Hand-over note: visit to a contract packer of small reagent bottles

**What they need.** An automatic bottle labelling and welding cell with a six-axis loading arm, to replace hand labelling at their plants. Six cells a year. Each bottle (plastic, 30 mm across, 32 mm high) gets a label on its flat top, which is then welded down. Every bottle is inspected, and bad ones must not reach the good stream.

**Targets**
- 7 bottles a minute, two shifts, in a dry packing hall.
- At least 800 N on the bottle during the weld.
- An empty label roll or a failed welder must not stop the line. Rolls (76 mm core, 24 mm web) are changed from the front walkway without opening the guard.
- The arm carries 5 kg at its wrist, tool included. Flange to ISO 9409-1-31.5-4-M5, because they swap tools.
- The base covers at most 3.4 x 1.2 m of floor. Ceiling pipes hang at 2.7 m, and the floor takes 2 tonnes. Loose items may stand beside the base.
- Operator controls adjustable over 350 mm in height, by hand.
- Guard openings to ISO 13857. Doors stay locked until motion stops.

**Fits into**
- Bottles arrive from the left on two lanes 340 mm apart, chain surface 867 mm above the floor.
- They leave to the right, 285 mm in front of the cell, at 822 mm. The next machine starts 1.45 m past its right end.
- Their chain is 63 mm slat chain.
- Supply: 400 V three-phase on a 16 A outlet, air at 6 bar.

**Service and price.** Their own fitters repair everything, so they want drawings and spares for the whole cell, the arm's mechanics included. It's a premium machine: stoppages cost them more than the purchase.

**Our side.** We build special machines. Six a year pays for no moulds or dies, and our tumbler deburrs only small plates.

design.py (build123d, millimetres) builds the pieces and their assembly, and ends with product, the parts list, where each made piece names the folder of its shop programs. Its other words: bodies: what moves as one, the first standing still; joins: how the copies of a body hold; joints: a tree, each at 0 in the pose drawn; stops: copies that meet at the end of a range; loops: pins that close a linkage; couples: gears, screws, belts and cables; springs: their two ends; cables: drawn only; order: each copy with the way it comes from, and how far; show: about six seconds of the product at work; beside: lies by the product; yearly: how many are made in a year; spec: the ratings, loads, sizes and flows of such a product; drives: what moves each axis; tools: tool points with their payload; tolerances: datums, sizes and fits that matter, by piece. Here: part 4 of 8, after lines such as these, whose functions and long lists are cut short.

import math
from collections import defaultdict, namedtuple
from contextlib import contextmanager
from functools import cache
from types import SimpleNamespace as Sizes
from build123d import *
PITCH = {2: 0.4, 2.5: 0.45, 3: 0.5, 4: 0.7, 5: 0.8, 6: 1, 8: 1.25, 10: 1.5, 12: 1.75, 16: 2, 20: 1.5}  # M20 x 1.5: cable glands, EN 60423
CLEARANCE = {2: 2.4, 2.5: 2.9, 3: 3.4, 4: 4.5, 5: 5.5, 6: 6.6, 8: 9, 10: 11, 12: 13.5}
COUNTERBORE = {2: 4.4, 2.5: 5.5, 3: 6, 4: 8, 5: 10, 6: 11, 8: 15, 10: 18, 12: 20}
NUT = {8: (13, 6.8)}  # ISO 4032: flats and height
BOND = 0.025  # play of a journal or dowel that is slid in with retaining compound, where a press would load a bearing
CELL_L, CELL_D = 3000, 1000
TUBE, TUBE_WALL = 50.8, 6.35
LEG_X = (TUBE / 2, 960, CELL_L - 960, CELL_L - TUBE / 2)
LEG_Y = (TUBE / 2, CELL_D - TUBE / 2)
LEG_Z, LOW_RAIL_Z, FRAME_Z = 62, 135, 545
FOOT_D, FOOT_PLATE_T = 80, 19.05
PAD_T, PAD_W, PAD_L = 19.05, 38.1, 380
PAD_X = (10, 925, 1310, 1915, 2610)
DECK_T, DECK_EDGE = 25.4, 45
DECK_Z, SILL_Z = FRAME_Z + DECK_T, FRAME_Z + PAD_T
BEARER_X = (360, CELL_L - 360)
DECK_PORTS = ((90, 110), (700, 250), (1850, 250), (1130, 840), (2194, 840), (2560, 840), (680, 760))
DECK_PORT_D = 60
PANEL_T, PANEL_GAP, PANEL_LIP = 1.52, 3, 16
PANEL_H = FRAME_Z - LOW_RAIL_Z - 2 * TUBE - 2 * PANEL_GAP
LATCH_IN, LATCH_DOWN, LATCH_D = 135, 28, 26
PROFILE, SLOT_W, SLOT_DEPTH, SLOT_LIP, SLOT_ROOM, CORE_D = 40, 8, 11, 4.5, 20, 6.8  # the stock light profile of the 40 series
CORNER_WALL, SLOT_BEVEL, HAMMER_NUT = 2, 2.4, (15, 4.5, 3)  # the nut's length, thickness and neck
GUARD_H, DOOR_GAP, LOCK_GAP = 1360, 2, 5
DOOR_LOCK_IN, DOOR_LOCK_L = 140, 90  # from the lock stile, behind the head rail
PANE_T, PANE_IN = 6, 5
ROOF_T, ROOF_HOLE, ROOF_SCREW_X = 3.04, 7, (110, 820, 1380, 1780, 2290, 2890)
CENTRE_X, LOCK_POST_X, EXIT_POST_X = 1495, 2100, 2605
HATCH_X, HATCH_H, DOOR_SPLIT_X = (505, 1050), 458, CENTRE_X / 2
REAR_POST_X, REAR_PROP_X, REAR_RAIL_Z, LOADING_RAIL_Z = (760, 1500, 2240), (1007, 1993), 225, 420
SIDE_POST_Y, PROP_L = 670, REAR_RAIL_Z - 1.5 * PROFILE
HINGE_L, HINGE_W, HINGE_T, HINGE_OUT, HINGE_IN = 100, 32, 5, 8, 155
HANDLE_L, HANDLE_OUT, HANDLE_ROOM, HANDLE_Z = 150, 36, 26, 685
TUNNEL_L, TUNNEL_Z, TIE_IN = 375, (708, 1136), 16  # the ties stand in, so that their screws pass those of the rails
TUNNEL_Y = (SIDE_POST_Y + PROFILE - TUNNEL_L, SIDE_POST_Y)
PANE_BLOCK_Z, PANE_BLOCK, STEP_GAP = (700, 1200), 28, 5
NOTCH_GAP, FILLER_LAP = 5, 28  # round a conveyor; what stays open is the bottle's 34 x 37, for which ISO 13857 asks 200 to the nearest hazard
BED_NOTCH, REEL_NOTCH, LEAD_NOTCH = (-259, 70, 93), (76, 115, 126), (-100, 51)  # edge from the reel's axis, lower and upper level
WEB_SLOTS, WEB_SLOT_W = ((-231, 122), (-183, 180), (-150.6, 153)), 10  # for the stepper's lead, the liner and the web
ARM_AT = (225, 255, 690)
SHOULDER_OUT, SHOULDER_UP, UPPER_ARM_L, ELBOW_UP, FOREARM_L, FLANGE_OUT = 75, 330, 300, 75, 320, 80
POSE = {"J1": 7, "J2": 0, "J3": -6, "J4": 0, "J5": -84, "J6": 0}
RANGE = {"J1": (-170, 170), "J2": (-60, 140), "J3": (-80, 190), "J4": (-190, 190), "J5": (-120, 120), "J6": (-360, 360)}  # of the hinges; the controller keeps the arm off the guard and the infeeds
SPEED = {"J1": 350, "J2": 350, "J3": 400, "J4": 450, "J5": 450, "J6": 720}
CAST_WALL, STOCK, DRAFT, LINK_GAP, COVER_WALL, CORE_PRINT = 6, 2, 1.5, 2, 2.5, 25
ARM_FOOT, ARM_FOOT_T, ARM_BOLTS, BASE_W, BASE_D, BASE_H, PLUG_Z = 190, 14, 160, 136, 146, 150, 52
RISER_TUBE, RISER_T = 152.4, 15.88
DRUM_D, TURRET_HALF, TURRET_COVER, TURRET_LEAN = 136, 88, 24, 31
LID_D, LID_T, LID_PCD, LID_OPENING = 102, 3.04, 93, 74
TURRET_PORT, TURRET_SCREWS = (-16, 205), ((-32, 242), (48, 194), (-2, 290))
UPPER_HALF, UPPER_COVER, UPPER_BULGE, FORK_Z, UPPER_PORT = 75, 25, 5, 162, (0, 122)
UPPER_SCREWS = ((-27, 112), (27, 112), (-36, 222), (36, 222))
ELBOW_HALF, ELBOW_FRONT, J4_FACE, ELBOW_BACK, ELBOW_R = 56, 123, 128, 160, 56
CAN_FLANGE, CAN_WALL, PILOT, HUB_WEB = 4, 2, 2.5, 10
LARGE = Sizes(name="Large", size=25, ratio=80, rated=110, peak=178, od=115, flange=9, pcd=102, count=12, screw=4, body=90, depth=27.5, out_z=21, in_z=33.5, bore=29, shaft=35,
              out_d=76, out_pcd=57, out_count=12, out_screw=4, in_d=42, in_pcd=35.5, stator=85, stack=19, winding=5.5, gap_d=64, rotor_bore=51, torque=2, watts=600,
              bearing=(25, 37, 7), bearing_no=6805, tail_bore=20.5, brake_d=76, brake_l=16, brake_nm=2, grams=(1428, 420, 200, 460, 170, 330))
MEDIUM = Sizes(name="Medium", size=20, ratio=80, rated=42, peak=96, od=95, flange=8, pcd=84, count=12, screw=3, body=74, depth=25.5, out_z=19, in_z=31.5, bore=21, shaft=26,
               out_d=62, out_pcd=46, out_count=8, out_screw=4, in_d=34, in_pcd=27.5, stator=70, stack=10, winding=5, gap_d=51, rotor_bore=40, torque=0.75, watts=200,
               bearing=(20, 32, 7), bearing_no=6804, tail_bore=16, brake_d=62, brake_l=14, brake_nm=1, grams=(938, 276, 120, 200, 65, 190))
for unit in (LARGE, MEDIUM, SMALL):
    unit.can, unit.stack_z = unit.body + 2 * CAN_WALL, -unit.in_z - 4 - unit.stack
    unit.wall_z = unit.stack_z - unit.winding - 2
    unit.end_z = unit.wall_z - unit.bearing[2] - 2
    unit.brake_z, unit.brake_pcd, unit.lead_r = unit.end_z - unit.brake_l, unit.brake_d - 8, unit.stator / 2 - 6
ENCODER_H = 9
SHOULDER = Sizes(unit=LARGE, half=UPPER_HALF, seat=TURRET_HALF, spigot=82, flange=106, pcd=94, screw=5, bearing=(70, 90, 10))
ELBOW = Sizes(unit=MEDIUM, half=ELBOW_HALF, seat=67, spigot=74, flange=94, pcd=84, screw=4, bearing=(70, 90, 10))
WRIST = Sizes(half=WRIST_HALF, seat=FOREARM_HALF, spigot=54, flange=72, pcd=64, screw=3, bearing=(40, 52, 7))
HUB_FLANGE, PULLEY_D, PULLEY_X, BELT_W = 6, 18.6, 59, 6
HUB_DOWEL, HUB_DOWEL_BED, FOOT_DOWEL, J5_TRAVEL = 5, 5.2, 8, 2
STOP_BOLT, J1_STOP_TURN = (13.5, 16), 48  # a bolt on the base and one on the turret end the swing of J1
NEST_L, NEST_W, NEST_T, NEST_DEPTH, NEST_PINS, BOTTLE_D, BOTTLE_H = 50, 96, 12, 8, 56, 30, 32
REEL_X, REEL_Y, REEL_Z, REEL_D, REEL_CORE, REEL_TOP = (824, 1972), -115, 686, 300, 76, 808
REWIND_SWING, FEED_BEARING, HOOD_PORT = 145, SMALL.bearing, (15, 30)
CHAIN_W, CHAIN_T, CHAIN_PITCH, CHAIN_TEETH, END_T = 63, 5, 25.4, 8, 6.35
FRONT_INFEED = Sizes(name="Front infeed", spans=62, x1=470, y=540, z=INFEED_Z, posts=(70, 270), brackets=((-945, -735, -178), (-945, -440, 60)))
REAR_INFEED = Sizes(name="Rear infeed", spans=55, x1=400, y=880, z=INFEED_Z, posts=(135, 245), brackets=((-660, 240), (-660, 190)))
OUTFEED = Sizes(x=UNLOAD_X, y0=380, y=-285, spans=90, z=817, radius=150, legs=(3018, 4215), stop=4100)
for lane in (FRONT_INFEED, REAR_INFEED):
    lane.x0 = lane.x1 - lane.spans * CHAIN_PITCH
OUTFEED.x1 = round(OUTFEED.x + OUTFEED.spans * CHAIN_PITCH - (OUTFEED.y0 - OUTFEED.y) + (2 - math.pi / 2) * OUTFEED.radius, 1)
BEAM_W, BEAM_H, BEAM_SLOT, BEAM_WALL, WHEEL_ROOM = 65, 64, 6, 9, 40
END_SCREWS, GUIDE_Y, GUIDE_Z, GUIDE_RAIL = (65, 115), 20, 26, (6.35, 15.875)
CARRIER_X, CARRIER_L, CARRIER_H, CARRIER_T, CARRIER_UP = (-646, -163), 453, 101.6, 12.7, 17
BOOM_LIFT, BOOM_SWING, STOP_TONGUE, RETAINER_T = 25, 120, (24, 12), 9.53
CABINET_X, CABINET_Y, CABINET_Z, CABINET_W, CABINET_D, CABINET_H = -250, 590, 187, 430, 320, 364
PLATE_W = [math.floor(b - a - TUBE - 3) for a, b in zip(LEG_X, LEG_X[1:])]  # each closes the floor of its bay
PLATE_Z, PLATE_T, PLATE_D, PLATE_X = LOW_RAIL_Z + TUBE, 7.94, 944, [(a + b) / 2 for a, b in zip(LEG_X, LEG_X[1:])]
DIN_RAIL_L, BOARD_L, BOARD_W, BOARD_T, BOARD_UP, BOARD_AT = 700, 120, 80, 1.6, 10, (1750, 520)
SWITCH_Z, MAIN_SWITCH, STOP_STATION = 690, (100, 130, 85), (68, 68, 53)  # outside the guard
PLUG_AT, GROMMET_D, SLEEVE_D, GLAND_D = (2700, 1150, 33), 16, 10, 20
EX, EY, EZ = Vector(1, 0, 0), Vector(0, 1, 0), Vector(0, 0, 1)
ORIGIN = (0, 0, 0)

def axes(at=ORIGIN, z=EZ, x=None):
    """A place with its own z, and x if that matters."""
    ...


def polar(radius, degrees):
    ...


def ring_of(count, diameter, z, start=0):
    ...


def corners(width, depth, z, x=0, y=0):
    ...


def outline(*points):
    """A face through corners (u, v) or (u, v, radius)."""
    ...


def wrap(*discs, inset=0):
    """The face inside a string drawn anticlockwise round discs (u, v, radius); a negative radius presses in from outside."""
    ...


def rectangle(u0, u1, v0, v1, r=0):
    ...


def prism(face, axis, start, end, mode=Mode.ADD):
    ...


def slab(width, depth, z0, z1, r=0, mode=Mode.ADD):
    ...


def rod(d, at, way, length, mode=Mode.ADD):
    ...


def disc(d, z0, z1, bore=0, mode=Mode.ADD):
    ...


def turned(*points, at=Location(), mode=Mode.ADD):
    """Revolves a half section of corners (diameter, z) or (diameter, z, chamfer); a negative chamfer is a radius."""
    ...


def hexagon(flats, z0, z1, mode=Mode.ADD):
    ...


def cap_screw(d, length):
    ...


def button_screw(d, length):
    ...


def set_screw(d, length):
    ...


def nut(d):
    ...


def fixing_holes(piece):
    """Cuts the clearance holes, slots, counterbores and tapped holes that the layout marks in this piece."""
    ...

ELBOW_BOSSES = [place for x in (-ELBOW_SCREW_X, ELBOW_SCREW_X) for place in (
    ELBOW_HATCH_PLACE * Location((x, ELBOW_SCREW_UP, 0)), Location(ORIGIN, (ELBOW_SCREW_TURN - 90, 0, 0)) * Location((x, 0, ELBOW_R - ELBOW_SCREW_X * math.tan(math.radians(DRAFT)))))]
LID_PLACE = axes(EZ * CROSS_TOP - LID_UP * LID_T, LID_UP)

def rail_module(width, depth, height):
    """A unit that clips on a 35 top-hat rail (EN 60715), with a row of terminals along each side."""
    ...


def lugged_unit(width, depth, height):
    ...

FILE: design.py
def make_controller_isolator():
    with BuildPart() as part:
        prism(rectangle(-132, -62, 150, 250, 5), "y", -CABINET_D / 2 - 5, -CABINET_D / 2)
        prism(wrap((-105, 185, 13), (-90, 215, 6)), "y", -CABINET_D / 2 - 25, -CABINET_D / 2)
    return part.part


def make_power_plate():
    with BuildPart() as part:
        slab(PLATE_W[0], PLATE_D, 0, PLATE_T, 5)
        fixing_holes("Power plate")
    return part.part


def make_logic_plate():
    with BuildPart() as part:
        slab(PLATE_W[1], PLATE_D, 0, PLATE_T, 5)
        fixing_holes("Logic plate")
    return part.part

def make_air_plate():
    with BuildPart() as part:
        slab(PLATE_W[2], PLATE_D, 0, PLATE_T, 5)
        fixing_holes("Air plate")
    return part.part


def make_mounting_rail():
    with BuildPart() as part:
        half = [(13.5, 0), (13.5, 6.5), (17.5, 6.5), (17.5, 7.5), (12.5, 7.5), (12.5, 1)]
        prism(outline(*half, *[(-y, z) for y, z in half[::-1]]), "x", -DIN_RAIL_L / 2, DIN_RAIL_L / 2)
        fixing_holes("Mounting rail")
    return part.part


def make_isolator_and_breakers():
    with BuildPart() as part:
        rail_module(200, 90, 78)
    return part.part


def make_safety_contactor():
    with BuildPart() as part:
        rail_module(45, 85, 100)
    return part.part


def make_control_supply():
    with BuildPart() as part:
        rail_module(125, 125, 125)
    return part.part


def make_conveyor_inverter():
    with BuildPart() as part:
        rail_module(72, 145, 135)
    return part.part


def make_index_amplifier():
    with BuildPart() as part:
        rail_module(70, 170, 180)
    return part.part


def make_sequence_controller():
    with BuildPart() as part:
        rail_module(300, 118, 105)
    return part.part


def make_safety_controller():
    with BuildPart() as part:
        rail_module(90, 110, 115)
    return part.part


def make_feed_driver():
    with BuildPart() as part:
        rail_module(40, 110, 100)
    return part.part


def make_weld_generator():
    with BuildPart() as part:
        lugged_unit(250, 330, 130)
        fixing_holes("Weld generator")
    return part.part


def make_valve_manifold():
    with BuildPart() as part:
        lugged_unit(300, 110, 70)
        fixing_holes("Valve manifold")
    return part.part


def make_air_service_unit():
    with BuildPart() as part:
        lugged_unit(200, 80, 190)
        turned((13, -35), (21, -35), (21, 0), (13, 0))  # G1/2 inlet for the works' air, under the base
        fixing_holes("Air service unit")
    return part.part


def make_board_standoff():
    with BuildPart() as part:
        hexagon(5.5, 0, BOARD_UP)
        disc(3, -5, 0)
        fixing_holes("Board standoff")
    return part.part


def make_lamp_driver_board():
    with BuildPart() as part:
        slab(BOARD_L, BOARD_W, 0, BOARD_T)
        fixing_holes("Lamp driver board")
    return part.part


def make_mains_plug():
    with BuildPart() as part:
        turned((0, 0), (30, 0), (44, 30), (56, 40), (56, 95), (66, 95), (66, 105), (56, 105), (56, 140), (51, 140), (51, 105), (0, 105))
        for at in ring_of(5, 30, 105):
            rod(5, at, EZ, 30)
    return part.part


def make_main_switch():
    with BuildPart() as part:
        wide, high, deep = MAIN_SWITCH
        slab(wide, high, 0, deep, 8)
        disc(64, deep, deep + 12)
        slab(62, 14, deep + 12, deep + 34, 5)
        fixing_holes("Main switch")
    return part.part


def make_stop_station():
    with BuildPart() as part:
        wide, high, deep = STOP_STATION
        slab(wide, high, 0, deep, 6)
        disc(28, deep, deep + 16)
        fixing_holes("Stop station")
    return part.part


def make_cable_grommet():
    with BuildPart() as part:
        turned((10.5, 2, 0.5), (GROMMET_D + 4, 2, 1), (GROMMET_D + 4, 0), (GROMMET_D + 0.2, 0), (GROMMET_D + 0.2, -5, 0.5), (10.5, -5))
    return part.part


def make_lead_sleeve():
    with BuildPart() as part:
        turned((7.6, 1), (13, 1, 0.5), (13, 0), (SLEEVE_D + 0.2, 0), (SLEEVE_D + 0.2, -19, 0.5), (7.6, -19))
    return part.part


def make_cable_gland():
    with BuildPart() as part:
        turned((14.5, 9), (GLAND_D, 9, 0.7), (GLAND_D, 0), (26, 0), (26, -6), (23, -6), (23, -26, -3), (14.5, -26))
    return part.part


def make_deck_grommet():
    with BuildPart() as part:
        turned((DECK_PORT_D - 6, 8, 2), (DECK_PORT_D + 8, 8, 3), (DECK_PORT_D + 8, 0), (DECK_PORT_D + 0.6, 0), (DECK_PORT_D + 0.6, -DECK_T, 1), (DECK_PORT_D - 6, -DECK_T))
    return part.part


def make_nut_m8():
    with BuildPart() as part:
        nut(8)
        fixing_holes("Nut M8")
    return part.part


def make_hammer_nut():
    """Two square corners on its neck stop it across the slot."""
    with BuildPart() as part:
        (length, thick, neck), half = HAMMER_NUT, SLOT_W / 2 - 0.1
        disc(length, -SLOT_LIP - thick, -SLOT_LIP)
        slab(2 * half, length + 1, -SLOT_DEPTH, 0, mode=Mode.INTERSECT)
        prism(outline((-half, -half), (half, -half, half), (half, half), (-half, half, half)), "z", -SLOT_LIP, neck - SLOT_LIP)
        fixing_holes("Hammer nut")
    return part.part


def make_dowel_5x16():
    with BuildPart() as part:
        disc(5, 0, 16)
    return part.part


def make_dowel_8x20():
    with BuildPart() as part:
        disc(8, 0, 20)
    return part.part


def make_dowel_8x60():
    with BuildPart() as part:
        disc(8, 0, 60)
    return part.part


def make_button_screw_m5x12():
    with BuildPart() as part:
        button_screw(5, 12)
    return part.part


def make_button_screw_m5x16():
    with BuildPart() as part:
        button_screw(5, 16)
    return part.part


def make_button_screw_m5x25():
    with BuildPart() as part:
        button_screw(5, 25)
    return part.part


def make_button_screw_m6x25():
    with BuildPart() as part:
        button_screw(6, 25)
    return part.part


def make_button_screw_m6x45():
    with BuildPart() as part:
        button_screw(6, 45)
    return part.part


def make_button_screw_m8x25():
    with BuildPart() as part:
        button_screw(8, 25)
    return part.part


def make_button_screw_m8x45():
    with BuildPart() as part:
        button_screw(8, 45)
    return part.part


def make_cap_screw_m3x8():
    with BuildPart() as part:
        cap_screw(3, 8)
    return part.part


def make_cap_screw_m3x12():
    with BuildPart() as part:
        cap_screw(3, 12)
    return part.part


def make_cap_screw_m3x20():
    with BuildPart() as part:
        cap_screw(3, 20)
    return part.part


def make_cap_screw_m3x30():
    with BuildPart() as part:
        cap_screw(3, 30)
    return part.part


def make_cap_screw_m4x16():
    with BuildPart() as part:
        cap_screw(4, 16)
    return part.part


def make_cap_screw_m4x20():
    with BuildPart() as part:
        cap_screw(4, 20)
    return part.part


def make_cap_screw_m8x30():
    with BuildPart() as part:
        cap_screw(8, 30)
    return part.part


def make_cap_screw_m8x100():
    with BuildPart() as part:
        cap_screw(8, 100)
    return part.part


def make_cap_screw_m10x30():
    with BuildPart() as part:
        cap_screw(10, 30)
    return part.part


def make_set_screw_m3x5():
    with BuildPart() as part:
        set_screw(3, 5)
    return part.part


# ==================== Layout, in order of assembly ====================
Marked = namedtuple("Marked", "at way d depth tapped drilled pitch slot")
PLACES, HOLES, BODIES = defaultdict(list), defaultdict(list), defaultdict(list, frame=[])
LENGTH, PANE, WHERE = {}, {}, {}
JOINS, JOINTS, LOOPS, STOPS, SPRINGS, COUPLES, DRIVES, CABLES, ORDER = [], [], [], [], [], [], [], [], []
now = Sizes(place=Location(), body="frame", steps=ORDER)


def numbers(vector):
    return [round(v, 6) + 0.0 for v in vector]


def carried(place, at):
    return (place * Location(Vector(at))).position


def point(at):
    return numbers(carried(now.place, at))


def direction(way):
    return numbers((carried(now.place, way) - now.place.position).normalized())


@contextmanager
def within(place=Location(), body=None):
    """What follows is placed in these coordinates, and belongs to this body."""
    outer = now.place, now.body
    now.place, now.body = now.place * (place if isinstance(place, Location) else Location(Vector(place))), body or now.body
    yield
    now.place, now.body = outer


@contextmanager
def group(name, way=EZ, travel=2500):
    """What follows is built on the bench, and then comes in as one from that way."""
    outer, now.steps = now.steps, []
    yield
    outer += [{"group": name, "steps": now.steps}, {"put": ["@" + name], "from": direction(way), "travel": travel}]
    now.steps = outer


def put(piece, at=ORIGIN, way=EZ, travel=300, body=None, **joins):
    """Places a copy, which comes from that way (None: with the copy before), and joins it: weld=other."""
    PLACES[piece].append(now.place * (at if isinstance(at, Location) else Location(Vector(at))))
    copy = f"{piece}-{len(PLACES[piece])}"
    WHERE[copy] = PLACES[piece][-1]
    BODIES[body or now.body].append(copy)
    if way is None:
        now.steps[-1]["put"].append(copy)
    else:
        now.steps.append({"put": [copy], "from": direction(way), "travel": travel} if now.steps else {"put": [copy]})
    for kind, others in joins.items():
        JOINS.extend([copy, other, kind] for other in listed(others))
    return copy


def in_place(how):
    now.steps[-1] = {"put": now.steps[-1]["put"], "in_place": how}


def way_in(*moves):
    """Gives the last step a way of several straight moves, from its place outward."""
    now.steps[-1] = {"put": now.steps[-1]["put"], "path": [numbers(Vector(direction(move)) * move.length) for move in moves]}


def listed(copies):
    return [copies] if isinstance(copies, str) else list(copies)


def mark(copy, at, way, d, depth, tapped=False, drilled=False, pitch=0, slot=None):
    """Marks a hole in the piece of a copy. pitch: that of a fine thread; slot: the whole travel that a slot allows."""
    back = WHERE[copy].inverse() * now.place
    at, way = carried(back, at), carried(back, way) - back.position
    holes = HOLES[copy.rpartition("-")[0]]
    middle = at + way * (depth / 2)
    if drilled and any(h.drilled and h.d == d and h.depth >= depth and (h.at - at).length < 0.01 for h in holes):
        return
    holes[:] = [h for h in holes if not (drilled and h.drilled and h.d == d and (h.at - at).length < 0.01)]
    if not any(h.d == d and abs(h.way.dot(way)) > 0.99 and (h.at + h.way * (h.depth / 2) - middle).length < 0.01 for h in holes):
        holes.append(Marked(at, way, d, round(depth, 3), tapped, drilled, pitch, None if slot is None else carried(back, slot) - back.position))


def screws(d, length, seats, way, through, into, grip, sunk=0, wall=0, kind="Cap", clear=2, aside=None, slot=None):
    """Screws with their heads at the seats, pointing that way through a grip into a thread: blind, or right through a wall. aside: their further way out.

    Screws into metal in the arm, the indexer, the stations and the conveyors go in with medium thread lock.
    """
    for k, seat in enumerate(map(Vector, seats)):
        put(f"{kind} screw M{d}x{length}", axes(seat, -way), None if k else -way, length + sunk + clear)
        for copy in listed(through):
            mark(copy, seat, way, CLEARANCE[d], grip, slot=slot)
        if sunk:
            mark(listed(through)[0], seat - way * sunk, way, COUNTERBORE[d], sunk)
        mark(into, seat + way * grip, way, d, wall or math.ceil(2 * (length - grip + 1.5 * PITCH[d])) / 2, True, not wall)
    if aside:
        way_in(-way * (length + sunk + clear), aside)


def dowels(d, length, ends, way, holes, clear=10, **joins):
    """Dowels with their outer ends at these points, pressed that way into reamed holes; each is a copy, where its hole starts along the dowel, and its depth."""
    for k, end in enumerate(map(Vector, ends)):
        put(f"Dowel {d}x{length}", axes(end, way), None if k else -way, length + clear, press=[copy for copy, _, _ in holes], **joins)
        for copy, start, depth in holes:
            mark(copy, end + way * start, way, d, depth)


def stop_button(at, out, holder):
    put("Emergency stop button", axes(at, out), out, 20)
    mark(holder, at, -out, 10, 11, True)


def jack_screw(d, length, tip, way, into, gap, wall):
    """An adjusting screw with its lock nut; its tip stands gap beyond the wall that it is threaded through."""
    outside = Vector(tip) - way * (gap + wall)
    with group(f"jack screw in {into}", -way, gap + wall + 20):
        put(f"Button screw M{d}x{length}", axes(Vector(tip) - way * length, -way))
        mark(put(f"Nut M{d}", axes(outside, -way), way, length), outside, -way, d, NUT[d][1], True)
    mark(into, outside, way, d, wall, True)


def joint(name, kind, moves, at=ORIGIN, axis=EZ, span=None, on=None, **more):
    JOINTS.append({"name": name, "type": kind, "on": on or now.body, "moves": moves, "at": point(at), "axis": direction(axis), **({"range": list(span)} if span else {}), **more})


def drive(name, by, rated, peak, speed, **more):
    DRIVES.append({"joint": name, "by": list(by), "rated": rated, "peak": peak, "speed": speed, **more})


def via(at, way, body=None):
    return [body or now.body, point(at), direction(way)]


def run(*points, body=None, bend=30):
    """Cable points along straight runs, with a bend at each corner."""
    line = [Vector(p) for p in points]
    found = [via(line[0], line[1] - line[0], body)]
    for a, b, c in zip(line, line[1:], line[2:]):
        leg = min(bend, 0.48 * (b - a).length, 0.48 * (c - b).length)
        found += [via(b + (a - b).normalized() * leg, b - a, body), via(b + (c - b).normalized() * leg, c - b, body)]
    return found + [via(line[-1], line[-1] - line[-2], body)]


def cable(d, *points, finish="black rubber"):
    CABLES.append({"d": d, "finish": finish, "through": list(points)})


def member(piece, start, end, way=EZ, side=None, travel=300, **joins):
    """A sawn length from one point to another; side is where its own x looks."""
    along = Vector(end) - Vector(start)
    assert LENGTH.setdefault(piece, round(along.length, 2)) == round(along.length, 2), piece
    return put(piece, axes(start, along, side), way, travel, **joins)


def lay_base():
    """The MIG-welded tube frame, its feet and the pads for the guard. A member that carries nothing lies with its holes downward, as vents."""
    levels, legs, top = (LOW_RAIL_Z + TUBE / 2, FRAME_Z - TUBE / 2), {}, {}
    base = Sizes(bearers={}, lower=[], pads=[], openings=[], low_rails={})
    for k, x in enumerate(LEG_X):
        rails = defaultdict(list)
        for y in LEG_Y if k else ():
            for z in levels:
                up = 1 if z == levels[0] else -1
                rails[y].append(member("Middle rail" if k == 2 else "Outer rail", *[(LEG_X[k - 1] + TUBE / 2, y, z), (x - TUBE / 2, y, z)][::up if y < TUBE else -up], EX, EZ * up, weld=legs[k - 1, y]))
            base.low_rails[k, y], top[k, y] = rails[y]
        front, rear = LEG_Y
        legs[k, front] = put("Leg", (x, front, LEG_Z), EX, weld=rails[front])
        crosses = [member("Cross member", (x, TUBE, z), (x, CELL_D - TUBE, z), EY, side, weld=legs[k, front]) for side, z in zip((-EX, EX if k in (1, 2) else -EX), levels)]
        legs[k, rear] = put("Leg", (x, rear, LEG_Z), EX, weld=rails[rear] + crosses)
        base.lower.append(crosses[0])
        if k in (1, 2):
            base.bearers[x] = crosses[1]
        else:
            base.openings.append(("End panel", Location((CELL_L if k else 0, CELL_D / 2, 0), 90 if k else -90), CELL_D - 2 * TUBE, crosses[1]))
        for y, edge, turn in zip(LEG_Y, (0, CELL_D), (0, 180)) if k else ():
            base.openings.append(("Middle bay panel" if k == 2 else "Outer bay panel", Location(((x + LEG_X[k - 1]) / 2, edge, 0), turn), x - LEG_X[k - 1] - TUBE, top[k, y]))
    for k, x in zip((1, 3), BEARER_X):
        base.bearers[x] = member("Cross member", (x, TUBE, levels[1]), (x, CELL_D - TUBE, levels[1]), weld=[top[k, y] for y in LEG_Y])
    for y, middle in zip(LEG_Y, (PROFILE / 2 + 3, CELL_D - PROFILE / 2 - 3)):
        for k, x in zip((1, 2, 2, 3, 3), PAD_X):
            place = Location((x, middle, FRAME_Z)) if y < TUBE else Location((x + PAD_L, middle, FRAME_Z), 180)
            base.pads.append((x + PAD_L / 2, y < TUBE, put("Guard pad", place, weld=top[k, y])))
    for name, place, width, rail in base.openings:
        LENGTH[name] = round(width - 2 * PANEL_GAP, 2)
        with within(place):
            for side in (-1, 1):
                put("Latch keeper", (side * (LENGTH[name] / 2 - LATCH_IN), PANEL_GAP + PANEL_LIP, FRAME_Z - TUBE - PANEL_GAP - LATCH_DOWN), -EY, weld=rail)
    for (k, y), leg in legs.items():
        plate = put("Foot plate", (LEG_X[k], y, LEG_Z), -EZ, 30, weld=leg)
        mark(plate, (LEG_X[k], y, LEG_Z - FOOT_PLATE_T), EZ, 16, FOOT_PLATE_T, True)
    for n, (k, y) in enumerate(legs):
        put("Levelling foot", (LEG_X[k], y, 0), None if n else -EZ, 80)
    return base


def lay_deck(base):
    deck = put("Deck", (0, 0, FRAME_Z))
    for x, bearer in base.bearers.items():
        screws(6, 45, [(x, y, DECK_Z) for y in (110, CELL_D - 110)], -EZ, deck, bearer, DECK_T, wall=TUBE_WALL, kind="Button")
    for k, port in enumerate(DECK_PORTS):
        put("Deck grommet", (*port, DECK_Z), None if k else EZ, press=deck)
    return deck


def lay_panels(base):
    for k, (name, place, _, _) in enumerate(base.openings):
        with within(place * Location((0, PANEL_GAP, LOW_RAIL_Z + TUBE + PANEL_GAP))):
            panel = put(name, way=-EY, travel=30)
            for n, side in enumerate((-1, 1), 1):
                at = (side * (LENGTH[name] / 2 - LATCH_IN), 0, PANEL_H - LATCH_DOWN)
                put("Panel latch", axes(at, -EY), -EY, 26, clamp=(panel, f"Latch keeper-{2 * k + n}"))
                now.steps[-1]["turn"] = {"at": point(at), "axis": direction(EY), "angle": 90}


HALF = PROFILE / 2
HEAD_Z = GUARD_H - HALF
NUT_FACE, NUT_THREAD = SLOT_LIP - HAMMER_NUT[2], sum(HAMMER_NUT[1:])


def end_screw(length, through, far=False):
    """An M8 screw through one profile into the core at the start, or the far end, of another."""
    place = now.place.inverse() * WHERE[length]
    way = (carried(place, EZ) - place.position) * (-1 if far else 1)
    end = carried(place, (0, 0, LENGTH[length.rpartition("-")[0]] if far else 0))
    screws(8, 45, [end - way * (PROFILE - SLOT_DEPTH)], way, through, length, PROFILE - SLOT_DEPTH, SLOT_DEPTH, kind="Button")


def cut_to_length(start, end, *more, **named):
    """A profile that goes by its length, as on the cut list."""
    return member(f"Profile {(Vector(end) - Vector(start)).length:.0f}", start, end, *more, **named)


def brings(step, copy):
    return copy in step.get("put", ()) or any(brings(inner, copy) for inner in step.get("steps", ()))


def hammer_nuts(faces, way, profile, before=None):
    """Nuts that go into a slot at points on the profile's face, and turn a quarter to lie behind its lips; before: the copy that covers them."""
    place, start, nuts = now.place.inverse() * WHERE[profile], len(now.steps), []
    for at in faces:
        nuts.append(put("Hammer nut", axes(at, -way, carried(place, EZ) - place.position), -way, SLOT_DEPTH))
        now.steps[-1]["turn"] = {"at": point(at), "axis": direction(way), "angle": 90}
        mark(nuts[-1], Vector(at) + way * NUT_FACE, way, 5, NUT_THREAD, True)
    if before:
        k = next(k for k, step in enumerate(now.steps) if brings(step, before))
        now.steps[k:] = now.steps[start:] + now.steps[k:start]
    return nuts


def slot_screws(faces, way, through, profile, thick=5, sunk=0, nuts=None):
    """M5 screws into hammer nuts, from points on the profile's face."""
    length = max(size for size in (12, 16, 25) if size < thick + SLOT_DEPTH - 0.5)
    seats = [Vector(at) - way * thick for at in faces]
    if not nuts:
        hammer_nuts(faces, way, profile, through)
    for k, seat in enumerate(seats):
        put(f"Button screw M5x{length}", axes(seat, -way), None if k else -way, length + sunk + 40)
        mark(through, seat, way, CLEARANCE[5], thick)
        if sunk:
            mark(through, seat - way * sunk, way, COUNTERBORE[5], sunk)


def pane(piece, opening, rail, way=EZ, travel=1400):
    """A pane in the plane y = 0 through corners (x, z), wedged in the slot of that rail."""
    x0, z0 = opening[0][:2]
    PANE[piece] = [(round(p[0] - x0, 2), round(p[1] - z0, 2), p[2] if len(p) > 2 else 3) for p in opening]
    place = axes((x0, 0, z0), -EY)
    sheet = put(piece, place, way, travel)
    rim = [carried(place, p[:2]) for p in PANE[piece]]
    off_rail = lambda p: math.hypot(*tuple(carried(WHERE[rail].inverse() * now.place, p))[:2])
    a, b = min(zip(rim, rim[1:] + rim[:1]), key=lambda edge: sum(map(off_rail, edge)))
    inward = max(((b - a).normalized().cross(side) for side in (EY, -EY)), key=lambda step: off_rail(a + step))
    put("Glazing clip", axes((a + b) / 2, inward, b - a), clamp=(sheet, rail))
    in_place("threaded")
    return sheet


def light(x0, x1, z0, z1):
    """The corners of a pane that stands in the slots round a clear opening."""
    return [(x0 - PANE_IN, z0 - PANE_IN), (x1 + PANE_IN, z0 - PANE_IN), (x1 + PANE_IN, z1 + PANE_IN), (x0 - PANE_IN, z1 + PANE_IN)]


def notched(corners, x, z, packing=0):
    """A pane's corners with a notch that follows the conveyor whose beam has its top at z; packing: a carrier on its near side."""
    low, half, way = corners[0][1], BEAM_W / 2 + NOTCH_GAP, GUIDE_Y + GUIDE_RAIL[0] / 2 + NOTCH_GAP
    far, top = z + CHAIN_T + NOTCH_GAP, z + CHAIN_T + BOTTLE_H + NOTCH_GAP
    near = z + CARRIER_UP + NOTCH_GAP if packing else far
    return [corners[0], (x - half - packing, low), (x - half - packing, near, 4), (x - way, near), (x - way, top, 4), (x + way, top, 4), (x + way, far), (x + half, far, 4), (x + half, low), *corners[1:]]


def filler(piece, sheet, out, x, z, packing=0):
    """Closes a pane's notch under the conveyor, from outside."""
    x0, x1, top = x - BEAM_W / 2 - NOTCH_GAP - packing - FILLER_LAP, x + BEAM_W / 2 + NOTCH_GAP + FILLER_LAP, z - BEAM_H - CHAIN_T - NOTCH_GAP
    step, near, low = x - BEAM_W / 2 + NOTCH_GAP, z + CARRIER_UP - CARRIER_H - NOTCH_GAP if packing else top, PROFILE + 1
    rim = [(x0, low), (x1, low), (x1, top), *([(step, top), (step, near)] if packing else []), (x0, near)]
    PANE[piece] = [(round(u - x0, 2), round(v - low, 2), 4) for u, v in rim]
    plate = put(piece, axes(Vector(x0, 0, low) + out * PANE_T, -EY), out, 100)
    for at in [Vector(u, 0, v) for v in (low + 25, near - 25) for u in (x0 + FILLER_LAP / 2, x1 - FILLER_LAP / 2)]:
        behind = put("Nut M8", axes(at - out * PANE_T / 2, -out), -out, 15)
        screws(8, 25, [at + out * 1.5 * PANE_T], -out, (sheet, plate), behind, 2 * PANE_T, wall=NUT[8][1], kind="Button", clear=60)
        now.steps[-2:] = now.steps[:-3:-1]


def lay_reel_fillers(guard):
    """Strips of pane that stand in the sill, under each applicator's bed and reel."""
    (left, bed, _), (right, reel, _), (leads, floor), low = BED_NOTCH, REEL_NOTCH, LEAD_NOTCH, PROFILE - PANE_IN
    for x in REEL_X:
        with within((x, HALF, SILL_Z)):
            pane("Reel filler", [(left + 1, low), (right - 1, low), (right - 1, reel), (1 - right, reel), (1 - right, floor), (leads, floor), (leads, bed), (left + 1, bed)], guard.sills[HALF], travel=100)


def lay_guard_posts(base):
    """Sills and posts, built aside and set on the pads; then the rear wall over its kick panes. Members of one length are drilled alike, and fit either hand."""
    guard, front, rear, top = Sizes(posts={}, sills={}), HALF, CELL_D - HALF, GUARD_H - PROFILE

    def post(piece, x, y, low, high, rail, side=EX):
        guard.posts[x, y] = member(piece, (x, y, low), (x, y, high), side=side)
        end_screw(guard.posts[x, y], rail)

    with within((0, 0, SILL_Z)):
        with group("guard posts"):
            for y in (front, rear):
                guard.sills[y] = member("Long rail", (PROFILE, y, HALF), (CELL_L - PROFILE, y, HALF))
                for hand, x, way in (("left", HALF, -EX), ("right", CELL_L - HALF, EX)):
                    guard.posts[x, y] = member("Corner post", (x, y, 0), (x, y, GUARD_H), way, -way)
                    end_screw(guard.sills[y], guard.posts[x, y], hand == "right")
            x = CENTRE_X - HALF  # this post stands upside down, which brings its cable holes to the top
            guard.posts[x, front] = member("Wall post", (x, front, top), (x, front, PROFILE), side=EX)
            end_screw(guard.posts[x, front], guard.sills[front], True)
            for x in (CENTRE_X + HALF, LOCK_POST_X, EXIT_POST_X):
                post("Wall post", x, front, PROFILE, top, guard.sills[front], -EX if x == LOCK_POST_X else EX)
            for x in (HATCH_X[0] + HALF, HATCH_X[1] - HALF):
                post("Profile 378", x, front, PROFILE, HATCH_H - PROFILE, guard.sills[front])
            for x in REAR_PROP_X:
                post("Stub post", x, rear, PROFILE, PROFILE + PROP_L, guard.sills[rear])
            for x in (HALF, CELL_L - HALF):
                post("Wall post", x, SIDE_POST_Y, PROFILE, top, side_rail(x, HALF, guard.sills))
        for x, in_front, pad in base.pads:
            y = front if in_front else rear
            screws(8, 45, [(x + 80, y, PROFILE - SLOT_DEPTH)], -EZ, guard.sills[y], pad, PROFILE - SLOT_DEPTH, SLOT_DEPTH, PAD_T, "Button")
        with within((0, rear, 0)):
            for x in (HALF, *REAR_PROP_X):
                pane("Rear kick pane", light(x + HALF + 0.5, x + REAR_PROP_X[0] - PROFILE - 1.5, PROFILE, REAR_RAIL_Z - HALF), guard.sills[rear])
        with group("rear wall"):
            waist = guard.waist = member("Long rail", (PROFILE, rear, REAR_RAIL_Z), (CELL_L - PROFILE, rear, REAR_RAIL_Z))
            for x in REAR_POST_X:
                post("Rear post", x, rear, REAR_RAIL_Z + HALF, top, waist)
        guard.props = [guard.posts.pop((x, rear)) for x in REAR_PROP_X]
        for prop in guard.props:
            end_screw(prop, waist, True)
        for x in (HALF, CELL_L - HALF):
            end_screw(waist, guard.posts[x, rear], x > HALF)
    return guard


def side_rail(x, z, long_rails):
    """A rail from front to rear, with a gusset at each end."""
    inward = EX if x < CELL_L / 2 else -EX
    rail = member("Side rail", (x, PROFILE, z), (x, CELL_D - PROFILE, z), side=EX if z == HALF else -EX)
    for y, back in ((HALF, EY), (CELL_D - HALF, -EY)):
        corner = Vector(x, y, z) + (inward + back) * HALF
        gusset = put("Corner gusset", axes(corner, inward.cross(back), inward), inward + back, 50)
        slot_screws([corner + back * 28], -inward, gusset, rail)
        slot_screws([corner + inward * 28], -back, gusset, long_rails[y])
    return rail


def lay_guard_walls(guard):
    """Rails, panes and head rails."""
    front, rear, posts = HALF, CELL_D - HALF, guard.posts
    with within((0, 0, SILL_Z)):
        with within((0, front, 0)):
            for name, x0, x1, reel in (("Hatch pane", HATCH_X[0] + HALF, HATCH_X[1] - HALF, REEL_X[0]), ("Waist pane", CENTRE_X + HALF, LOCK_POST_X, REEL_X[1])):
                (left, low), *others = light(x0 + HALF, x1 - HALF, PROFILE, HATCH_H - PROFILE)
                (edge, _, bed), (half, _, over), w = BED_NOTCH, REEL_NOTCH, WEB_SLOT_W / 2
                slots = [corner for x, z in WEB_SLOTS for corner in ((x - w, bed), (x - w, z), (x + w, z), (x + w, bed))]
                notch = [(reel + x, z) for x, z in ((edge, bed), *slots, (-half, bed), (-half, over), (half, over))]
                start = [(left, low), (notch[0][0], low), notch[0]] if notch[0][0] > left + PROFILE else [(left, notch[0][1])]
                pane(name, [*start, *notch[1:], (notch[-1][0], low), *others], posts[x1, front])
        with within((0, rear, 0)):
            pane("Loading pane", light(PROFILE, REAR_POST_X[0] - HALF, REAR_RAIL_Z + HALF, LOADING_RAIL_Z - HALF), guard.waist)
        rail = member("Profile 545", (HATCH_X[0], front, HATCH_H - HALF), (HATCH_X[1], front, HATCH_H - HALF))
        for x in (HATCH_X[0] + HALF, HATCH_X[1] - HALF):
            end_screw(posts[x, front], rail, True)
        for name, x0, x1, y, z in (("Profile 545", CENTRE_X + HALF, LOCK_POST_X, front, HATCH_H - HALF), ("Loading rail", HALF, REAR_POST_X[0], rear, LOADING_RAIL_Z)):
            rail = member(name, (x0 + HALF, y, z), (x1 - HALF, y, z), travel=1200)
            if y == front:
                mark(posts[CENTRE_X - HALF, y], (CENTRE_X - PROFILE, y, z), EX, COUNTERBORE[8], PROFILE)
            end_screw(rail, posts[x0, y])
            now.steps[-1]["travel"] += PROFILE
            end_screw(rail, posts[x1, y], True)
        top = GUARD_H - PROFILE
        with within((0, front, 0)):
            exit_light = light(EXIT_POST_X + HALF, CELL_L - PROFILE, PROFILE, top)
            track = OUTFEED.x, OUTFEED.z - SILL_Z
            filler("Outfeed filler", pane("Exit pane", notched(exit_light, *track), posts[EXIT_POST_X, front]), -EY, *track)
        for hand, x in (("Left", HALF), ("Right", CELL_L - HALF)):
            with within(Location((x, 0, 0), 90)):
                for name, y0, y1, track in (("front", PROFILE, SIDE_POST_Y - HALF, FRONT_INFEED), ("rear", SIDE_POST_Y + HALF, CELL_D - PROFILE, REAR_INFEED)):
                    corners, passage = light(y0, y1, PROFILE, top), (track.y, track.z - SILL_Z, CARRIER_T * (track is FRONT_INFEED))
                    sheet = pane(f"{hand} {name} pane", notched(corners, *passage) if hand == "Left" else corners, posts[x, SIDE_POST_Y])
                    if hand == "Left":
                        filler("Infeed filler", sheet, EY, *passage[:2], CARRIER_T)
                        continue
                    y, way, post = (y0 + PANE_BLOCK / 2, -EX, posts[x, front]) if name == "front" else (y1 - PANE_BLOCK / 2, EX, posts[x, rear])
                    for z in PANE_BLOCK_Z:
                        holder = put("Pane block", axes((y, PANE_T / 2, z), EY, way), EY, 40)
                        screws(4, 20, [Vector(y, 14.5, z) + way * (PANE_BLOCK / 2 - 10)], way, holder, post, 10, PANE_BLOCK - 10, HALF - SLOT_W / 2)
                        screws(5, 12, [(y, -PANE_T / 2, z)], EY, sheet, holder, PANE_T, kind="Button")
        guard.heads = {y: member("Long rail", (PROFILE, y, HEAD_Z), (CELL_L - PROFILE, y, HEAD_Z), side=-EY) for y in (front, rear)}
        for (x, y), post in posts.items():
            if y == SIDE_POST_Y:
                end_screw(post, side_rail(x, HEAD_Z, guard.heads), True)
            elif "Corner" in post:
                end_screw(guard.heads[y], post, x > HALF)
            elif not post.startswith("Profile"):
                end_screw(post, guard.heads[y], (x, y) != (CENTRE_X - HALF, front))


def lay_door(name, kind, hinge_x, latch_x, low, post, head, step=None, **more):
    """A glazed door in the plane y = 0 that opens toward -y. step: the x at which an L-shaped door steps up over the hatch."""
    out = 1 if latch_x > hinge_x else -1
    high, toward = GUARD_H - PROFILE - DOOR_GAP, EX * out
    x0, x1 = hinge_x + out * (DOOR_GAP + HALF), latch_x - out * (LOCK_GAP + HALF)
    levels, stiles = (low + HINGE_IN, high - HINGE_IN), kind + " stile"
    with within(body=name), group(name, -EY, 60):
        stile = member("Tall door stile" if step else stiles, *[(x0, 0, low), (x0, 0, high)][::out], side=toward)
        top = cut_to_length((x0 + out * HALF, 0, high - HALF), (x1 - out * HALF, 0, high - HALF), toward)
        xs = x1 if step is None else step - out * (STEP_GAP + HALF)
        bottom = cut_to_length((x0 + out * HALF, 0, low + HALF), (xs - out * HALF, 0, low + HALF), toward)
        end_screw(top, stile)
        end_screw(bottom, stile)
        reach, waist = out * (HALF - PANE_IN), HATCH_H + DOOR_GAP
        under, over = low + PROFILE - PANE_IN, high - PROFILE + PANE_IN
        edge, ledge, clear = xs - reach, waist + PROFILE, out * (HALF + 2)
        round_cap = [(edge, ledge - 12), (xs - clear, ledge - 12), (xs - clear, ledge + 5), (xs + clear, ledge + 5), (xs + clear, ledge - PANE_IN)]
        notch = [] if step is None else [*round_cap, (x1 - reach, ledge - PANE_IN)]
        pane(f"{kind} pane", [(x0 + reach, under), (edge, under), *notch, (x1 - reach, over), (x0 + reach, over)], stile, toward)
        if step is not None:
            with group(name + " step"):
                short = cut_to_length((xs, 0, low), (xs, 0, waist + PROFILE), side=toward)
                sill, bottom = bottom, cut_to_length((xs + out * HALF, 0, waist + HALF), (x1 - out * HALF, 0, waist + HALF), toward)
                end_screw(bottom, short)
                put("Profile cap", (xs, 0, waist + PROFILE), press=short)
            way_in(EZ * -10, toward * 600)
            end_screw(sill, short, True)
        lock = member("Short door stile" if step else stiles, (x1, 0, low if step is None else waist), (x1, 0, high), toward, -toward)
        end_screw(top, lock, True)
        end_screw(bottom, lock, True)
        x = x1 - out * DOOR_LOCK_IN
        slot_screws([(x + dx, HALF, high - HALF) for dx in (-20, 20)], -EY, put("Door actuator", (x, HALF, high - HALF), EY, 30), top)
        slot_screws([(x1, -HALF, HANDLE_Z + z) for z in (-60, 60)], EY, put("Door handle", (x1, -HALF, HANDLE_Z), -EY), lock, 5, HANDLE_OUT - 5)
    pin = hinge_x + out * DOOR_GAP / 2
    for z in levels:
        place = axes((pin, -HALF - HINGE_OUT, z), EZ * out, toward)
        leaves = put("Hinge frame leaf", place, -EY, 30), put("Hinge door leaf", place, None, body=name)
        for leaf, x, profile in zip(leaves, (hinge_x - out * HALF, x0), (post, stile)):
            with within(body=name if profile == stile else None):
                slot_screws([(x, -HALF, z + dz) for dz in (-35, 35)], EY, leaf, profile, HINGE_T)
    at = Vector(x1 - out * DOOR_LOCK_IN, HALF, HEAD_Z)
    stop = put("Door switch", at, EY, 40)
    slot_screws([at + EX * dx for dx in (-32, 32)], -EY, stop, head, 5, 31)
    joint(name, "hinge", name, (pin, -HALF - HINGE_OUT, low), EZ * -out, (0, 90), **more)
    STOPS.extend([{"joint": name, "at": 0, "between": [top, stop]}, {"joint": name, "at": 90, "between": [stile, leaves[0]]}])


def lay_doors(guard):
    low, waist = PROFILE + DOOR_GAP, HATCH_H + DOOR_GAP
    with within((0, HALF, SILL_Z)):
        posts, head = {x: post for (x, y), post in guard.posts.items() if y == HALF}, guard.heads[HALF]
        lay_door("arm door", "Arm door", PROFILE, DOOR_SPLIT_X + LOCK_GAP / 2, low, posts[HALF], head, HATCH_X[0], after={"rewind arm 1": REWIND_SWING})
        lay_door("first column door", "Column door", CENTRE_X - PROFILE, DOOR_SPLIT_X - LOCK_GAP / 2, low, posts[CENTRE_X - HALF], head, HATCH_X[1], after={"swing arm": BOOM_SWING})
        lay_door("short door", "Short door", CENTRE_X + PROFILE, LOCK_POST_X - HALF, waist, posts[CENTRE_X + HALF], head)
        lay_door("second column door", "Tall door", EXIT_POST_X - HALF, LOCK_POST_X + HALF, low, posts[EXIT_POST_X], head)
    rear = CELL_D - HALF
    with within(Location((CELL_L, rear, SILL_Z), 180)):
        edges = (HALF, *REAR_POST_X, CELL_L - HALF)
        for k, (x0, x1) in enumerate(zip(edges, edges[1:]), 1):
            sill = (LOADING_RAIL_Z if k == 4 else REAR_RAIL_Z) + HALF + DOOR_GAP
            lay_door(f"rear door {k}", "Loading door" if k == 4 else "Rear door", x0 + HALF, x1 - HALF, sill, guard.posts[CELL_L - x0, rear], guard.heads[rear])


def lay_roof(guard):
    roof = put("Roof", (2, 0, SILL_Z + GUARD_H))
    for y, head in guard.heads.items():
        seats = [(x, y, SILL_Z + GUARD_H) for x in ROOF_SCREW_X]
        slot_screws(seats, -EZ, roof, head, ROOF_T)
        for seat in seats:
            mark(roof, seat, EZ, ROOF_HOLE, ROOF_T)
    return roof


def lay_tunnel(guard):
    """The glazed box round the front infeed."""
    (low, high), outer = TUNNEL_Z, HALF - TUNNEL_L
    with group("tunnel", -EX, 1500):
        rails, ends = {}, {}
        for name, y in zip(("front", "rear"), TUNNEL_Y):
            way = -EY if name == "front" else EY
            inner = member("Tunnel post", (-HALF, y, low), (-HALF, y, high), way, -EX)
            for z in (low + HALF, high - HALF):
                rails[y, z] = member("Profile 295", (-PROFILE, y, z), (outer + HALF, y, z), -EX)
                end_screw(rails[y, z], inner)
            with within((0, y, 0)):
                pane("Tunnel pane", light(outer + HALF, -PROFILE, low + PROFILE, high - PROFILE), inner, -EX)
            ends[y] = member("Tunnel post", *[(outer, y, low), (outer, y, high)][::int(way.Y)], -EX)
            for z in (low + HALF, high - HALF):
                end_screw(rails[y, z], ends[y], True)
        for z in (low + HALF + TIE_IN, high - HALF - TIE_IN):
            tie = member("Profile 295", (outer, TUNNEL_Y[0] + HALF, z), (outer, TUNNEL_Y[1] - HALF, z), -EX)
            end_screw(tie, ends[TUNNEL_Y[0]])
            end_screw(tie, ends[TUNNEL_Y[1]], True)
        lid = put("Tunnel lid", (0, 0, high))
        for y in TUNNEL_Y:
            slot_screws([(-TUNNEL_L / 2, y, high)], -EZ, lid, rails[y, high - HALF], PANE_T)
        faces = [(0, SIDE_POST_Y, z) for z in (low + 80, high - 80)]
        nuts = hammer_nuts(faces, -EX, inner)
    slot_screws(faces, -EX, guard.posts[HALF, SIDE_POST_Y], inner, 16, PROFILE - 16, nuts)
    way_in(EX * 55, EZ * 1500)


def bearing(piece, at, way, inner_body, housing, shaft=None, outer_body=None, travel=100):
    outer = put(piece + " outer", at, way, travel, outer_body, press=housing)
    return put(piece + " inner", at, None, body=inner_body, **({"press": shaft} if shaft else {})), outer


def lay_pulley(piece, place, way, body, d, shaft, middle):
    """A pulley, with a set screw on the flat of its shaft."""
    wheel, flat = put(piece, place, way, body=body), shaft / 2 - 0.5
    with within(place, body):
        put("Set screw M3x5", axes((flat + 5, 0, middle), EX), EX, 16)
        mark(wheel, (d / 2, 0, middle), -EX, 3, d / 2 - flat, True)
    return wheel


def arm_joint(name, moves, at, axis):
    """Adds an axis of the arm and gives the place of the link that it moves."""
    joint(name, "hinge", moves, at, axis, [end - POSE[name] for end in RANGE[name]])
    return Location(Vector(at)) * Location(ORIGIN, tuple(axis), POSE[name])

def lay_cartridge(name, u, face, way, side, housing, output_body, sense=-1, wall=10):
    """Builds a drive cartridge on the bench and screws it into its housing, with its output at face and its leads toward side."""
    rotor_body, kind, plug = name + " rotor", u.name, Vector(u.bearing[0] / 2 + 12, 0, u.brake_z - 5)
    with within(axes(Vector(face) - way * u.out_z, way, side)):
        with group(name + " cartridge", EZ, 160):
            can = put(f"{kind} motor can")
            stator = put(f"{kind} servo stator", glue=can)
            inner, _ = bearing(f"{kind} tail bearing", (0, 0, u.wall_z - u.bearing[2]), EZ, rotor_body, can)
            with group(name + " reducer", EZ, 160):
                case = put(f"{kind} reducer housing")
                output = put(f"{kind} reducer output", way=None, body=output_body)
                with within(body=rotor_body):
                    generator = put(f"{kind} wave generator", way=None)
                    shaft = put(f"{kind} rotor shaft", way=-EZ, press=inner)
                    screws(3, 12, ring_of(4, u.in_pcd, -u.in_z - 6, 45), EZ, shaft, generator, 6, u.stack - 2, clear=50)
                    rotor = put(f"{kind} servo rotor", way=-EZ, glue=shaft)
            brake = put(f"{kind} brake body", way=-EZ)
            put(f"{kind} brake disc", way=None, body=rotor_body)
            put(f"{kind} encoder ring", way=-EZ, body=rotor_body, glue=shaft)
            put("Motor connector", (plug.X, 0, u.brake_z), -EZ, glue=brake)
            encoder = put(f"{kind} encoder board", way=-EZ)
            screws(3, 30, ring_of(3, u.brake_pcd, u.brake_z - ENCODER_H, 60), EZ, (encoder, brake), can, ENCODER_H + u.brake_l, wall=u.wall_z - u.end_z)
        screws(u.screw, 20, ring_of(u.count, u.pcd, u.flange, 180 / u.count), -EZ, (case, can), housing, u.flange + CAN_FLANGE, wall=wall, clear=20)
        joint(rotor_body, "hinge", rotor_body)
        for y, phase in ((-1.5, "red"), (0, "white"), (1.5, "black")):
            cable(1.4, *run(plug + EY * y * 7 / 3, (max(u.lead_r, plug.X + 2), y, plug.Z), (max(u.lead_r, plug.X + 1), y, u.stack_z - u.winding), bend=7), finish=phase + " rubber")
        for x, end, way, pole in ((-1.5, 14, EY, "brown"), (-3.5, 14, EY, "blue"), (-2.5, -12, -EY, "green and yellow")):  # the brake's pair, and earth to its steel case on the can
            cable(1.2, via(plug + Vector(x, end, 1), way), via(Vector(plug.X + x, end, u.brake_z) + way * 1.5, EZ), finish=pole + " rubber")
        cable(1.2, via(plug + Vector(-5, 11, 1), -EX), via((*polar(u.bearing[0] / 2 + 6.2, 42), u.brake_z - ENCODER_H + 1.6), -EZ), finish="grey rubber")
        socket = via(plug + Vector(0, -6.5, 0.5), -EX)
    COUPLES.append({"follows": rotor_body, "drive": name, "ratio": sense * u.ratio, "between": [generator, output], "unit": True})
    drive(name, (stator, rotor), u.rated, u.peak, SPEED[name], brake=True)
    return output, socket


def flange_screws(pivot, count, flange, ear):
    wall = pivot.seat - pivot.half - LINK_GAP
    screws(pivot.screw, 12 if pivot is WRIST else 16, ring_of(count, pivot.pcd, pivot.seat - pivot.half + HUB_FLANGE, 180 / count), -EZ, flange, ear, HUB_FLANGE, wall=wall, kind="Button" if pivot is SHOULDER else "Cap", clear=15)


def output_screws(u, z, turn, hub, output, clear):
    """Screws a web, whose outer face is at z, to a reducer's output. The spigot centres it; two dowels, slid in with retaining compound, keep it from slipping."""
    screws(u.out_screw, 16, ring_of(u.out_count, u.out_pcd, z, turn), -EZ, hub, output, HUB_WEB, clear=clear)
    for k, end in enumerate(map(Vector, ring_of(2, u.out_pcd, z, turn + 180 / u.out_count))):
        put(f"Dowel {HUB_DOWEL}x16", axes(end, -EZ), None if k else EZ, 16 + clear, glue=(output, hub))
        mark(hub, end, -EZ, HUB_DOWEL_BED, HUB_WEB)
        mark(output, end - EZ * HUB_WEB, -EZ, HUB_DOWEL + BOND, 8)


def lay_pivot(name, pivot, ears, output, ring):
    """Closes a pitch joint on the x axis: the drive hub on the right, the trunnion on the left."""
    u = pivot.unit
    with within(axes((pivot.half, 0, 0), EX, EZ)):
        hub = put(f"{name} hub")
        turn = POSE["J3"] if pivot is ELBOW else -POSE["J2"]
        output_screws(u, HUB_WEB, turn, hub, output, 20)
        flange_screws(pivot, 8, hub, ears)
    with within(axes((-pivot.half, 0, 0), -EX, EZ)):
        flange_screws(pivot, 4, put(f"{name} trunnion", glue=ring), ears)


def lay_covers(pieces, link, half, bosses, height, walls, turns, d=4):
    for piece, way, turn in zip(pieces, (EX, -EX), turns):
        cover = put(piece, Location(way * half, turn), way, 60)
        for (y, z), wall in zip(bosses, walls):
            screws(d, 16, [way * (half + 10) + Vector(0, y, z)], -way, cover, link, 10, height - 10, wall)


def lay_riser():
    x, y, z = ARM_AT
    with group("riser"):
        foot = put("Riser plate", (x, y, DECK_Z))
        tube = member("Riser tube", (x, y, DECK_Z + RISER_T), (x, y, z - RISER_T), weld=foot)
        top = put("Riser plate", (x, y, z - RISER_T), weld=tube)
    screws(10, 30, corners(190, 190, DECK_Z + RISER_T, x, y), -EZ, foot, DECK, RISER_T, wall=DECK_T)
    dowels(FOOT_DOWEL, 20, [(x + side * 95, y - side * 60, DECK_Z + 10) for side in (-1, 1)], -EZ, [(foot, 10 - RISER_T, RISER_T), (DECK, 10, DECK_T)])
    return top


def lay_arm(riser):
    """The arm from its base outward. It gives the place of each link and the socket of each motor but J5's."""
    arm = Sizes(places={}, sockets={})
    face = BASE_H + CAN_FLANGE + LARGE.out_z
    with within(ARM_AT):
        pins = [Vector(ARM_BOLTS / 2 + 4, 50) * side for side in (-1, 1)]
        dowels(FOOT_DOWEL, 20, [pin + EZ * 10 for pin in pins], -EZ, [(riser, 10, RISER_T)])
        with group("arm"):
            base = put("Arm base")
            output, arm.sockets["J1"] = lay_cartridge("J1", LARGE, (0, 0, face), EZ, -EY, base, "turret")
            with within(axes((0, 3 - BASE_D / 2, PLUG_Z), -EY)):
                screws(4, 16, ring_of(4, 48, 4, 45), -EZ, put("Arm connector"), base, 4, wall=10)
            seat = (*polar(STOP_BOLT[0] / math.sin(math.radians(180 - RANGE["J1"][1])), J1_STOP_TURN), BASE_H)
            bolts = [put("Stop bolt", seat, EZ, 20)]
            mark(base, seat, -EZ, 8, 8.5, True, True)
            arm.places["frame"] = now.place
            with within(arm_joint("J1", "turret", ORIGIN, EZ), "turret"):
                arm.places["turret"] = now.place
                turret = put("Turret")
                output_screws(LARGE, face + HUB_WEB, -POSE["J1"], turret, output, 60)
                out = Vector(polar(1, J1_STOP_TURN + 180))
                seat = out * (DRUM_D / 2 + 0.1) + EZ * (BASE_H + 10)
                bolts.append(put("Stop bolt", axes(seat, out), out, 20))
                mark(turret, seat, -out, 8, 9, True)
                STOPS.extend({"joint": "J1", "at": end - POSE["J1"], "between": bolts} for end in RANGE["J1"])
                put("Base cable sleeve", (0, 0, face + HUB_WEB), glue=turret)
                with within(LID_PLACE):
                    screws(3, 8, ring_of(4, LID_PCD, LID_T, 45), -EZ, put("Turret lid"), turret, LID_T, wall=7)
                with within((0, SHOULDER_OUT, SHOULDER_UP)):
                    lay_upper_arm(arm, turret)
                lay_covers(("Right turret cover", "Left turret cover"), turret, TURRET_HALF, TURRET_SCREWS, TURRET_COVER, (11, 9, 11), [(-TURRET_LEAN, 0, 0)] * 2)
        screws(10, 30, corners(ARM_BOLTS, ARM_BOLTS, ARM_FOOT_T - 1), -EZ, base, riser, ARM_FOOT_T - 1, 3, RISER_T)
        for pin in pins:
            mark(base, pin, EZ, FOOT_DOWEL, ARM_FOOT_T)
    return arm


def lay_upper_arm(arm, turret):
    place = arm_joint("J2", "upper arm", ORIGIN, -EX)
    with within(place, "upper arm"), group("upper arm", EZ, 200):
        arm.places["upper arm"] = now.place
        upper = put("Upper arm")
        output, arm.sockets["J2"] = lay_cartridge("J2", LARGE, (UPPER_HALF, 0, 0), EX, EZ, upper, "turret")
        ring, _ = bearing("Support bearing", axes((-UPPER_HALF, 0, 0), EX), -EX, "turret", upper)
    lay_pivot("Shoulder", SHOULDER, turret, output, ring)
    with within(place, "upper arm"):
        with within((0, 0, UPPER_ARM_L)):
            lay_elbow(arm, upper)
        lay_covers(["Upper arm cover"] * 2, upper, UPPER_HALF, UPPER_SCREWS, UPPER_COVER, (7, 7, 0, 0), ((0, 0, 0), (0, 0, 180)))


def lay_elbow(arm, upper):
    place = arm_joint("J3", "elbow", ORIGIN, EX)
    with within(place, "elbow"), group("elbow", EZ, 200):
        arm.places["elbow"] = now.place
        casing = put("Elbow casing")
        output, arm.sockets["J3"] = lay_cartridge("J3", MEDIUM, (ELBOW_HALF, 0, 0), EX, EZ, casing, "upper arm", 1)
        roll, arm.sockets["J4"] = lay_cartridge("J4", MEDIUM, (0, J4_FACE, ELBOW_UP), EY, -EX, casing, "forearm", wall=0)
        ring, _ = bearing("Support bearing", axes((-ELBOW_HALF, 0, 0), EX), -EX, "upper arm", casing)
        cover = put("Elbow cover", way=-EY, travel=80)
        for boss in ELBOW_BOSSES:
            with within(boss):
                screws(4, 16, [EZ * 10], -EZ, cover, casing, 10, 26, 14 if place.position.Z > 0 else 8)
    lay_pivot("Elbow", ELBOW, upper, output, ring)
    with within(place, "elbow"), within(arm_joint("J4", "forearm", (0, 0, ELBOW_UP), EY), "forearm"):
        lay_forearm(arm, roll)
